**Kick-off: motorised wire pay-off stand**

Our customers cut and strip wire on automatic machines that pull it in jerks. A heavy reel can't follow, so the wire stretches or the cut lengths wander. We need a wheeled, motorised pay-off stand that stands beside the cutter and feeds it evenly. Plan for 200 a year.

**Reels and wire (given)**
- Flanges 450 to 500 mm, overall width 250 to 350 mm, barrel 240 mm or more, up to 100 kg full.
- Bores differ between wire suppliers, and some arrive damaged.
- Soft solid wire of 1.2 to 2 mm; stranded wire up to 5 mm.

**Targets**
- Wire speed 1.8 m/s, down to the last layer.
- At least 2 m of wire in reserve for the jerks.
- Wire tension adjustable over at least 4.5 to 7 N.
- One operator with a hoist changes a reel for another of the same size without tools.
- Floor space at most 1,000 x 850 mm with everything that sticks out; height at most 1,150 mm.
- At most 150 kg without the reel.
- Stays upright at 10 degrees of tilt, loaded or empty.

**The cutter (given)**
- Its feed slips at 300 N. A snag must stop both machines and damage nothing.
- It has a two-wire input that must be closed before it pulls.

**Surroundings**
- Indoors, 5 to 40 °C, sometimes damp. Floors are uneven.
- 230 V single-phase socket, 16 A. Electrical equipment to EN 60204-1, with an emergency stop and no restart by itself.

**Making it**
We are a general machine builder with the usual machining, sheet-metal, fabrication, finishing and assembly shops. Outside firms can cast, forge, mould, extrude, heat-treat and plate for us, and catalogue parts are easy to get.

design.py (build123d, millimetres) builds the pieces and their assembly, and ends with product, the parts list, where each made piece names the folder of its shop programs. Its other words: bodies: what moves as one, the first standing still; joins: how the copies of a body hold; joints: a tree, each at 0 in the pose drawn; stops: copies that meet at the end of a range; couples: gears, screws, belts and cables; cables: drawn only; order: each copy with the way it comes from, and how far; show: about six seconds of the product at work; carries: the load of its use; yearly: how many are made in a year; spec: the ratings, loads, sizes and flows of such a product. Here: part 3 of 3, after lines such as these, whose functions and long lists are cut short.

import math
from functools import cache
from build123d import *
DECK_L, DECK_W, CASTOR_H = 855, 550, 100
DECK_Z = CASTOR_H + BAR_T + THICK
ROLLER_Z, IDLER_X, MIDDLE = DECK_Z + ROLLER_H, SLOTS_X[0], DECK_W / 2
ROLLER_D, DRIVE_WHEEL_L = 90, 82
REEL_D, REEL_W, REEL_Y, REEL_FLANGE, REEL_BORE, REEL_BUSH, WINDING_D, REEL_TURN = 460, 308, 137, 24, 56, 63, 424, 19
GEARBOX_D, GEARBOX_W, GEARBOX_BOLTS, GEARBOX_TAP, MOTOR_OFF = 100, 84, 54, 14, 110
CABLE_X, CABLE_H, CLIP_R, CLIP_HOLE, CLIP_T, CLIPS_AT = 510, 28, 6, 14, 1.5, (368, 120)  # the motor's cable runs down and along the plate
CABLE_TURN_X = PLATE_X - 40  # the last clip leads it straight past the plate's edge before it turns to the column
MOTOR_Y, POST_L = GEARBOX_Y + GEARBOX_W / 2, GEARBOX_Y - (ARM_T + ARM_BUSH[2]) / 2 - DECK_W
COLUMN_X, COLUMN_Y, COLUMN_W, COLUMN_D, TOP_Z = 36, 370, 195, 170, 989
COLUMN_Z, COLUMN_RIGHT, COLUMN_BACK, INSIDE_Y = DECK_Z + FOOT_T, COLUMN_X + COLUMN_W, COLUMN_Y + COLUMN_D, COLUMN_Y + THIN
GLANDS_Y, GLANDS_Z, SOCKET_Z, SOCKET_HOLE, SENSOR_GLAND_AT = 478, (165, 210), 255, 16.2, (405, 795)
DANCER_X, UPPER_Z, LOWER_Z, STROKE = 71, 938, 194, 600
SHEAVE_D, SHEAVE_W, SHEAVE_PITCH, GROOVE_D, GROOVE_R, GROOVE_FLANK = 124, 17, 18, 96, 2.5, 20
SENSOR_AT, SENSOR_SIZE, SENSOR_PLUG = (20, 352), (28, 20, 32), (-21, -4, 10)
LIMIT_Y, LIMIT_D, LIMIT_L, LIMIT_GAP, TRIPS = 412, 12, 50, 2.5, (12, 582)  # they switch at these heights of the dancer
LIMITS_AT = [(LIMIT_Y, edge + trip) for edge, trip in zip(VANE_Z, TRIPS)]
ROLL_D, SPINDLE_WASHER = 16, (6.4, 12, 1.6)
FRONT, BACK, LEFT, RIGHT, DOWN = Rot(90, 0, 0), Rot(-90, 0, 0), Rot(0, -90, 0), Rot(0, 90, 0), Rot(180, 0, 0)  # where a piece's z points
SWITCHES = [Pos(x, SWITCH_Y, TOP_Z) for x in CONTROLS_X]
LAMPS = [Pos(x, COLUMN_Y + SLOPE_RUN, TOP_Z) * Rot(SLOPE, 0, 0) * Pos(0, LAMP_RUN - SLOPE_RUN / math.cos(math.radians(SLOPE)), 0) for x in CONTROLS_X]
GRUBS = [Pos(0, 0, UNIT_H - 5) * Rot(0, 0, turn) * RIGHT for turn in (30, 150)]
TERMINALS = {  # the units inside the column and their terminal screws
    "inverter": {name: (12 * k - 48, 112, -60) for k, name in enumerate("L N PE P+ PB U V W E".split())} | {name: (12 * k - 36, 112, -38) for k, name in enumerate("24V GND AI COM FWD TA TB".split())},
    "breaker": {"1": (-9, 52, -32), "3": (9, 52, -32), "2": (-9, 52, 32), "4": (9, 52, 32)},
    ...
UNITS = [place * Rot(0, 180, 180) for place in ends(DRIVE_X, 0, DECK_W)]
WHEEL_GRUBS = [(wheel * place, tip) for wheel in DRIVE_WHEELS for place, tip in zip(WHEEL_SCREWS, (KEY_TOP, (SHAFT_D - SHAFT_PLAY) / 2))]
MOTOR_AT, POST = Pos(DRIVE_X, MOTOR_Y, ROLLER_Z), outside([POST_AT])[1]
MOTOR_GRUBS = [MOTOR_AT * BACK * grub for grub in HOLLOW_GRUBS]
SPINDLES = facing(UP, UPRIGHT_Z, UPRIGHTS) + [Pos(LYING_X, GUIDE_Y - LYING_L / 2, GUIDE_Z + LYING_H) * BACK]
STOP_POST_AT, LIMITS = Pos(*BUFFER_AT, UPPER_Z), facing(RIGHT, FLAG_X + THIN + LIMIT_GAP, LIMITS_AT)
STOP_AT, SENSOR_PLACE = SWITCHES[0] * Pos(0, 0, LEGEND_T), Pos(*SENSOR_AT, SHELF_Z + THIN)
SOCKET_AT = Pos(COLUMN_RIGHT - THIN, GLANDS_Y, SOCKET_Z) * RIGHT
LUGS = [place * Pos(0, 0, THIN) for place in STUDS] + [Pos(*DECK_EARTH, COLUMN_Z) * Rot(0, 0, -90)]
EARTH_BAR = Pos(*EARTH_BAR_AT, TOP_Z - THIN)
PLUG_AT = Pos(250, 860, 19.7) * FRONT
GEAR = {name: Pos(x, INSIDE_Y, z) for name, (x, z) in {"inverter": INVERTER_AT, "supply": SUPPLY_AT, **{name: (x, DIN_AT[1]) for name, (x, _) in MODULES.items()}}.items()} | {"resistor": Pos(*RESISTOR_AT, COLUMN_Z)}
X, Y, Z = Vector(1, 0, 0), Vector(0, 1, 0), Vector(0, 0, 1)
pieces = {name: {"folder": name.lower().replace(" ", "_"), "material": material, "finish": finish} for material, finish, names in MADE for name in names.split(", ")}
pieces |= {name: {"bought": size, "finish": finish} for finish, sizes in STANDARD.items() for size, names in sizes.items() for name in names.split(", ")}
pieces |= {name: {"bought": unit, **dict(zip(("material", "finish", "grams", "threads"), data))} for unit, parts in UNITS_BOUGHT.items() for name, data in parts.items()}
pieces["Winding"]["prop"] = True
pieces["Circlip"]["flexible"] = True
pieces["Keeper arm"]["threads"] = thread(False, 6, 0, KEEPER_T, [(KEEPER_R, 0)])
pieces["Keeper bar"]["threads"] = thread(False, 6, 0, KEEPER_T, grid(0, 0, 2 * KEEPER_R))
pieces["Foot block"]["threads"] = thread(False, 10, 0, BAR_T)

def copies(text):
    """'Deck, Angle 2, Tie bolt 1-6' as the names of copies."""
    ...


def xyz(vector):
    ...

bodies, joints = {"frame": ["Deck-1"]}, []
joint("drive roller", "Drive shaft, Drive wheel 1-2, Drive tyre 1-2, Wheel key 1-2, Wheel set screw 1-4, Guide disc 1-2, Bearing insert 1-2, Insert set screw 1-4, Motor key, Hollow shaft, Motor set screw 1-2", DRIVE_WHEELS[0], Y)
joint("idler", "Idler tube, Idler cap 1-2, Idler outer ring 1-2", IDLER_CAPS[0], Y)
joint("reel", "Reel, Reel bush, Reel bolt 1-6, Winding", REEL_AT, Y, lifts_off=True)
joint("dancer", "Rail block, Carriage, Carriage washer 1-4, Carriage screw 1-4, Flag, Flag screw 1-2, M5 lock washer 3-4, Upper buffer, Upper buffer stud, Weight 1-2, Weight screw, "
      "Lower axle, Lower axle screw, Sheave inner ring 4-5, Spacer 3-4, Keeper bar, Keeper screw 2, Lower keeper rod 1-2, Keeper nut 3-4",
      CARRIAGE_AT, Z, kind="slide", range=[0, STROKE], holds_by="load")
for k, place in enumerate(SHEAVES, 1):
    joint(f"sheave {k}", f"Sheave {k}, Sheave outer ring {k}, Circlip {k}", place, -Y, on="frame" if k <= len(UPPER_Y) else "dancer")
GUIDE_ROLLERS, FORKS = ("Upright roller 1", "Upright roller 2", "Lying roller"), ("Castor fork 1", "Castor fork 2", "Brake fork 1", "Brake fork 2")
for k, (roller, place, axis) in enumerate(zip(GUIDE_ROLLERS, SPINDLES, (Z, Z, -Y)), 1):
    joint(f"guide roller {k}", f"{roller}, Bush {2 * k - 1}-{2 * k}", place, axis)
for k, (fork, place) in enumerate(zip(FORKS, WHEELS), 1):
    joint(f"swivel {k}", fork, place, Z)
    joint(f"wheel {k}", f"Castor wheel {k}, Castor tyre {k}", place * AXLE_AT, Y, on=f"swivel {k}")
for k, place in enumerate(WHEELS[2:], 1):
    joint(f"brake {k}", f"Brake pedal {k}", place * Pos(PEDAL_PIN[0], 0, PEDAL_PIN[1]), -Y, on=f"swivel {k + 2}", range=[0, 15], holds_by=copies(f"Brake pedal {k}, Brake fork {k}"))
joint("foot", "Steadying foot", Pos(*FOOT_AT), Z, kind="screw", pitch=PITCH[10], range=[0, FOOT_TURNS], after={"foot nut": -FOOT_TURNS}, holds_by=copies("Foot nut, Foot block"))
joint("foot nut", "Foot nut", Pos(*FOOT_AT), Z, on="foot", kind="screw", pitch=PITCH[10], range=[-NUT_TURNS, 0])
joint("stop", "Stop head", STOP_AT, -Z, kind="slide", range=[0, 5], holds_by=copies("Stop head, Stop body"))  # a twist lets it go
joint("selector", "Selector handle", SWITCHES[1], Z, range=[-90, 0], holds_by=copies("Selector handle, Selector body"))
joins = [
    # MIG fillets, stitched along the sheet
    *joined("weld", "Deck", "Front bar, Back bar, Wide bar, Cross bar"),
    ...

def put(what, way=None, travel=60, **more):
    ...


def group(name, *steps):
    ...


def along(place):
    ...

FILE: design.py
def sheave(k):
    return group(f"sheave {k}", put(f"Sheave {k}"), put(f"Sheave outer ring {k}, Sheave inner ring {k}", Y, 20), put(f"Circlip {k}", Y, 20))


def drive_wheel(k, way):
    return group(f"drive wheel {k}", put(f"Drive wheel {k}"), put(f"Drive tyre {k}", way), put(f"Guide disc {k}", way, 90))


def guide_roll(k):
    way = along(SPINDLES[k - 1])
    return group(f"guide roller {k}", put(GUIDE_ROLLERS[k - 1]), put(f"Bush {2 * k - 1}", -way, 20), put(f"Bush {2 * k}", way, 20))

def from_behind(what, aside=0):
    """Into the column through its open back, past the walls' lips."""
    return put(what, path=[[0, 20, 0], [aside, 0, 0], [0, COLUMN_D + 20, 0]] if aside else [[0, COLUMN_D + 20, 0]])


def sideways(what, aside):
    """Onto a side wall, from inside the column."""
    return put(what, path=[[aside, 0, 0], [0, COLUMN_D, 0]])


order = [
    put("Deck"), put("Front bar, Back bar", -Z), put("Wide bar, Cross bar", -Z), put("Foot block", -Z),
    *[put(f"Castor plate {k}, {fork}, Castor wheel {k}, Castor tyre {k}" + (f", Brake pedal {k - 2}" if k > 2 else ""), -Z) for k, fork in enumerate(FORKS, 1)],
    *[{"put": copies(what)[k::2], "path": [[0, 0, -20], [0, aside, 0], [0, 0, -CASTOR_H]]} for k, aside in enumerate((-15, 15)) for what in ("M8 lock washer 1-16", "Castor screw 1-16")],
    group("foot", put("Steadying foot"), put("Foot nut", Z, 30)), put("@foot", -Z, 30),
    put("Angle 1-4", Z), put("Angle screw 1-8", Z),

    group("drive roller", put("Drive shaft"), put("Wheel key 1-2", Z, 20), drive_wheel(1, Y), put("@drive wheel 1", -Y, 240),
          drive_wheel(2, -Y), put("@drive wheel 2", Y, 320),
          *[put(f"Wheel set screw {k}", along(place), 60) for k, (place, _) in enumerate(WHEEL_GRUBS, 1)]),
    group("cradle", put("Far plate"), put("Tie bar 1-3", -Y), put("Tie washer 4-6", Y), put("Tie bolt 4-6", Y),
          put("@drive roller", -Y, 180), put("Near plate", -Y, 100), put("Tie washer 1-3", -Y), put("Tie bolt 1-3", -Y),
          put("Bearing housing 1, Bearing insert 1, Nipple cap 1", -Y), put("Bearing screw 1-4", -Y),
          put("Bearing housing 2, Bearing insert 2, Nipple cap 2", Y, 160), put("Bearing screw 5-8", Y),
          *[put(f"Insert set screw {k}", along(place), 20) for k, place in enumerate([unit * grub for unit in UNITS for grub in GRUBS], 1)]),
    put("@cradle", Z, 120),
    *[put(what, way, 20) for k, way in enumerate((Y, Y, -Y, -Y), 1) for what in (f"M8 lock washer {2 * k + 15}-{2 * k + 16}", f"Plate screw {2 * k - 1}-{2 * k}")],
    put("Cable clip 1-2", Y, 20), put("M5 lock washer 1-2", Y, 20), put("Clip screw 1-2", Y, 20), put("Motor key", Z, 20),
    group("arm", put("Torque arm"), put("Arm bush", Y, 20)), group("motor", put("Gearmotor, Hollow shaft"), put("@arm", -Y), put("Arm screw 1-4", -Y, 30)),
    put("@motor", Y, 120), put("Motor post", Z, 30), put("Post screw", Y, 70), *[put(f"Motor set screw {k}", along(place), 20) for k, place in enumerate(MOTOR_GRUBS, 1)],

    group("left wall", put("Left wall"), put("Clinch nut 1-4", -Y, 20), put("Clinch nut 9-13", X, 20)),
    group("right wall", put("Right wall"), put("Clinch nut 5-8", -Y, 20), put("Earth stud 2", X, 20)),
    group("column", put("Column front"), put("Earth stud 1", -Y, 20), put("Rail strip", Y), put("Axle brace", Y), put("@left wall", -X), put("@right wall", X), put("Column foot", -Z)),
    put("@column", Z), put("Column screw 1-4", Z, 30),
    put("Lower buffer, Lower buffer stud", Z, 30), put("Rail, Rail block", -Y), put("Rail screw 1, Rail screw 3-13", -Y, 30), put("Rail screw 2", -Y, 30, aside={"Rail block-1": [0, 0, 100]}),
    from_behind("Rail nut 1-13"), put("Limit switch 1-2", -X), put("Limit nut 1-2", -X, 30), put("Limit nut 3-4", X, 30),
    group("carriage", put("Carriage"), put("Lower axle", -Y), put("Lower axle screw", Y), put("Flag", -X), put("M5 lock washer 3-4", -X), put("Flag screw 1-2", -X), put("Upper buffer, Upper buffer stud", Z)),
    put("@carriage", -Y, 100), put("Carriage washer 1-4", -Y), put("Carriage screw 1-4", -Y), put("Weight 1", X), put("Weight 2", X), put("Weight screw", X),
    put("Upper axle", -Y), put("Upper axle screw", Y, 30), put("Stop post", -Y, 120), put("Stop set screw", Z, 20),
    *[step for k, spacer in enumerate(("Spacer 1", "Spacer 2", "Long spacer", "Spacer 3", "Spacer 4"), 1) for step in (sheave(k), put(f"@sheave {k}", -Y, 90), put(spacer, -Y, 90))],
    *[step for k in (1, 2) for step in (
        group(f"keeper {k}", put(f"Upper keeper rod {k}"), put(f"Keeper nut {k}", -Y, 30), put(f"Keeper arm {k}", -Y, 30)), put(f"@keeper {k}", Z, 100))],
    group("keeper 3", put("Keeper bar"), put("Keeper nut 3-4", Y), put("Lower keeper rod 1-2", Y, 80)), put("@keeper 3", Z, 100), put("Keeper screw 1-2", -Y),
    group("guide", put("Guide bracket"), put("Guide fork", Z), put("Upright spindle 1-2", Z), put("Bottom screw 1-2", -Z),
          *[step for k in (1, 2) for step in (guide_roll(k), put(f"@guide roller {k}", Z, 110))], put("Spindle washer 1-2", Z), put("M6 lock washer 1-2", Z), put("Top screw 1-2", Z),
          guide_roll(3), group("lying", put("Lying spindle"), put("@guide roller 3", Y, 80)), put("@lying", Z, 30),
          put("M6 lock washer 3", -Y, 20), put("Cheek screw 1", -Y, 20), put("M6 lock washer 4", Y, 20), put("Cheek screw 2", Y, 20)),
    put("@guide", -Y), put("Guide screw 1-2", -Y, 20), from_behind("Guide nut 1-2", -30),
    sideways("Sensor gland", 40), put("Sensor gland nut", -X, 20),
    group("sensor", put("Sensor shelf"), put("Sensor, Sensor knob, Sensor plug", Z), put("Sensor screw 1-2", -Z)),
    put("@sensor", -X), put("M4 lock washer 12-13", -X, 20), put("Shelf screw 1-2", -X, 20), put("Side guard", -X, 80), put("M4 lock washer 9-11", -X, 20), put("Guard screw 1-3", -X, 20),

    from_behind("Inverter", -28), put("Panel screw 1-4", -Y, 20), from_behind("Panel nut 1-2"), from_behind("Panel nut 3-4", -30),
    from_behind("Earth lug 1", -30), from_behind("Earth nut 1", -30), sideways("Earth lug 2", -40), sideways("Earth nut 2", -40),
    put("Earth lug 4", Z, 20), put("Earth washer", Z, 20), put("Earth screw", Z, 20), put("Gland 1-2", X), put("Gland nut 1-2", -X, 20),
    sideways("Line socket", -40), put("Socket nut", X, 20),
    put("Brake resistor", path=[[0, 0, 20], [0, COLUMN_D, 0]]), put("M4 lock washer 14-15", Z, 20), put("Resistor screw 1-2", Z, 20), from_behind("Power supply", -20), put("M3 lock washer 1-2", -Y, 20), put("Supply screw 1-2", -Y, 20),
    group("switchgear", put("DIN rail"), put("Breaker, Contactor, Stop relay", Y)), from_behind("@switchgear", -10),
    put("Panel screw 5-6", -Y, 20), from_behind("Panel nut 5-6"),
    put("M3 lock washer 3-4", Z, 20), put("Earth bar", path=[[0, 0, -30], [-60, 0, 0], [0, COLUMN_D, 0]]), put("Earth bar screw 1-2", Z, 20),
    put("Green lamp, Green lens", along(LAMPS[0])), put("Red lamp, Red lens", along(LAMPS[1])), put("Ring nut 3-4", -along(LAMPS[0]), 40),
    put("Legend ring", Z), put("Stop body, Stop head", Z), put("Selector body, Selector handle", Z), put("Ring nut 1-2", -Z, 20), put("Stop contacts, Selector contacts", -Z, 20),
    group("cover", put("Back cover"), put("Earth stud 3", Y, 20), put("Earth lug 3", -Y, 20), put("Earth nut 3", -Y, 20)),
    put("Mains plug", Y), put("@cover", Y), put("M4 lock washer 1-8", Y, 20), put("Cover screw 1-8", Y, 20),

    group("idler", put("Idler tube"), put("Idler cap 1", -Y), put("Idler cap 2", Y), put("Idler axle", -Y, 600),
          *[step for k, way in ((1, -Y), (2, Y)) for step in (put(f"Idler outer ring {k}, Idler inner ring {k}", way, 80), put(f"Idler collar {k}", way, 80))], put("Collar set screw 1-2", Z, 20)),
    put("@idler", Z, 200), put("Reel, Reel bush, Reel bolt 1-6, Winding", Z, 300),
]

# Wiring: mains runs through the breaker and the contactor to the inverter. The stop button, the inverter's fault contact and the upper limit switch
# lie in series on the stop relay's input S1. The relay pulls in only while the selector is off (S2), so nothing starts again by itself.
# When it drops, it opens the run input (13-14) and the contact that lets the line pull (23-24, at the socket), and lights the red lamp (31-32);
# the contactor follows 3 s later (47-48), when the inverter has braked the reel. The resistor's cut-out takes the relay's supply, and so the mains, at once.
# With the selector on the green lamp is lit, and the lower limit switch gives the run input only while the dancer is off its buffer.
# The sensor gives 4 mA (0 Hz) at the lower switch and 20 mA (65 Hz) at 570 mm; under 3.6 mA the inverter trips. A broken lead of any of the three stops the motor.
# Ramps are 1.8 s for 65 Hz, also on the reel's own energy when the mains fails: from 2 m/s a full reel runs on for 0.9 m, and the loops take up 1.1 m.
# The cord's earth has its own stud. Column, cover, deck and 0 V (PELV) each have a lead to the earth bar; the lugs lie on masked steel.
LANE_Y = 497  # the cores run up the back of the column
PLACES = GEAR | {"stop": STOP_AT * BACK, "selector": SWITCHES[1] * BACK, "green": LAMPS[0] * BACK, "red": LAMPS[1] * BACK,
                 "bar": EARTH_BAR * BACK, "socket": SOCKET_AT * BACK} | {name: place * Rot(0, 0, 180) for name, place in zip(("inlet", "column", "cover", "deck"), LUGS)}
SHEATHS = {
    "cord": (8, (PLUG_AT * Pos(0, 0, 55)).position, (250, 620, 20), (285, 580, GLANDS_Z[1]), (285, GLANDS_Y, GLANDS_Z[1]), (COLUMN_RIGHT - 20, GLANDS_Y, GLANDS_Z[1])),
    "motor": (8, (MOTOR_AT * Pos(MOTOR_OFF + 34, 0, 100)).position, (CABLE_X, MOTOR_Y, ROLLER_Z + 100), (CABLE_X, DECK_W + CLIP_R, ROLLER_Z + 100), (CABLE_X, DECK_W + CLIP_R, DECK_Z + CABLE_H),
              (CABLE_TURN_X, DECK_W + CLIP_R, DECK_Z + CABLE_H), (CABLE_TURN_X, GLANDS_Y, GLANDS_Z[0]), (COLUMN_RIGHT - 20, GLANDS_Y, GLANDS_Z[0])),
    "sensor": (5, (SENSOR_PLACE * Pos(SENSOR_PLUG) * Pos(0, 6, 5)).position, (SENSOR_AT[0] + SENSOR_PLUG[0], *SENSOR_GLAND_AT), (90, *SENSOR_GLAND_AT), (90, LANE_Y - 40, SENSOR_GLAND_AT[1])),
    **{name: (4, (place * Pos(0, 0, LIMIT_L)).position, (80, LIMIT_Y, z), (80, LANE_Y - 60, z + 25)) for name, place, (_, z) in zip(("lower", "upper"), LIMITS, LIMITS_AT)},
}
CORES = {
    "brown": "cord > breaker 1, breaker 2 > contactor 1, contactor 2 > inverter L, breaker 2 > supply L",
    "blue": "cord > breaker 3, breaker 4 > contactor 3, contactor 4 > inverter N, breaker 4 > supply N",
    "green": "cord > inlet lug, column lug > bar 1, inverter PE > bar 2, motor > inverter E, supply PE > bar 3, supply - > bar 4, deck lug > bar 5, cover lug > bar 6",
    "black": "motor > inverter U, motor > inverter V, motor > inverter W, resistor 1 > inverter P+, resistor 2 > inverter PB",
    "red": "supply + > resistor T1, resistor T2 > relay A1, relay A1 > relay 13, relay 13 > relay 47, relay 48 > contactor A1, supply + > relay 31, relay 32 > red 1, sensor > inverter 24V",
    "white": "supply - > relay A2, relay A2 > contactor A2, contactor A2 > green 2, green 2 > red 2, lower > supply -, upper > inverter COM, relay A2 > inverter COM, sensor > inverter GND, inverter GND > inverter COM",
    "grey": "relay 47 > stop 1, stop 2 > inverter TA, upper > inverter TB, upper > relay S1, stop 1 > selector 3, selector 4 > relay S2, "
            "relay 14 > stop 3, stop 4 > selector 1, selector 2 > green 1, lower > selector 2, lower > inverter FWD, sensor > inverter AI",
    "orange": "socket 1 > relay 23, relay 24 > selector 5, selector 6 > socket 2",
}


def cable(d, finish, *points):
    """Straight runs between these points, with rounded corners."""
    points, through = [Vector(p) for p in points], []
    for a, b in zip(points, points[1:]):
        way, turn = (b - a).normalized(), min(4 * d, (b - a).length / 3)
        through += [(a if a is points[0] else a + way * turn, way), (b if b is points[-1] else b - way * turn, way)]
    return {"d": d, "finish": finish, "through": [["frame", xyz(point), xyz(way)] for point, way in through]}


def terminal(name):
    """Where a core starts, and a point on its way out."""
    if name in SHEATHS:
        before, end = map(Vector, SHEATHS[name][-2:])
        return end, end + (end - before).normalized() * 15
    unit, pole = name.split()
    place = PLACES[unit] * Pos(*TERMINALS[unit][pole])
    return place.position, (place * Pos(0, 8, 0)).position


def core(run, colour, lane):
    (a, out_a), (b, out_b) = map(terminal, run.split(" > "))
    return cable(2.5, f"{colour} plastic", a, out_a, (out_a.X, lane, out_a.Z + 5), (out_b.X, lane, out_b.Z + 5), out_b, b)


cables = [cable(d, "black rubber", *points) for d, *points in SHEATHS.values()]
cables += [core(run, colour, LANE_Y + 4 * k) for k, (colour, runs) in enumerate(CORES.items()) for run in runs.split(", ")]


def paying_out(turns, dancer):
    """The drive roller's turns and the dancer's height, with the guide roller and sheaves in the order that the wire passes them."""
    wire = math.pi * turns * ROLLER_D * WINDING_D / REEL_D
    passed = {f"sheave {k}": (wire + strands * dancer, GROOVE_D) for strands, k in enumerate((1, 4, 2, 5, 3))} | {"guide roller 3": (wire, ROLL_D)}
    return {"drive roller": 360 * turns, "dancer": dancer} | {name: round(math.degrees(2 * length / d)) for name, (length, d) in passed.items()}


product = {
    "name": "Shaftless wire pay-off stand with a vertical dancer",
    "yearly": 200,
    "pieces": pieces,
    "bodies": bodies,
    "joins": joins,
    "joints": joints,
    "stops": [{"joint": "dancer", "at": 0, "between": ["Carriage-1", "Lower buffer-1"]}, {"joint": "dancer", "at": STROKE, "between": ["Upper buffer-1", "Stop post-1"]}],
    "couples": [
        {"follows": "reel", "drive": "drive roller", "between": ["Reel-1", "Drive tyre-1"], "friction": True},
        {"follows": "idler", "drive": "reel", "between": ["Idler tube-1", "Reel-1"], "friction": True},
    ],
    "cables": cables,
    "order": order,
    "show": [
        {"light": True, "seconds": 0.5},
        {"move": {"selector": -90}, "seconds": 0.5},
        {"move": paying_out(5, 300), "seconds": 1.3},
        {"move": paying_out(24, 300), "seconds": 2.5, "steady": True},
        {"move": paying_out(29, 0), "seconds": 1.3},
    ],
    "carries": [{"on": ["Reel bush-1"], "newtons": 981}],
    "spec": {
        "volts": 230, "watts": 750,
        "work": [{"drive": "drive roller", "by": "motor", "out": "reel", "travel": round(360 * ROLLER_D / REEL_D), "newtons": 35000, "rated": 9700}],  # 100 kg reach 2 m/s in 0.9 s
        "loads": [{"joint": "drive roller", "newton_metres": 14.6}, {"joint": "dancer", "newtons": 1200}],  # the inverter's 150 %; four strands of a snagged wire
    },
}
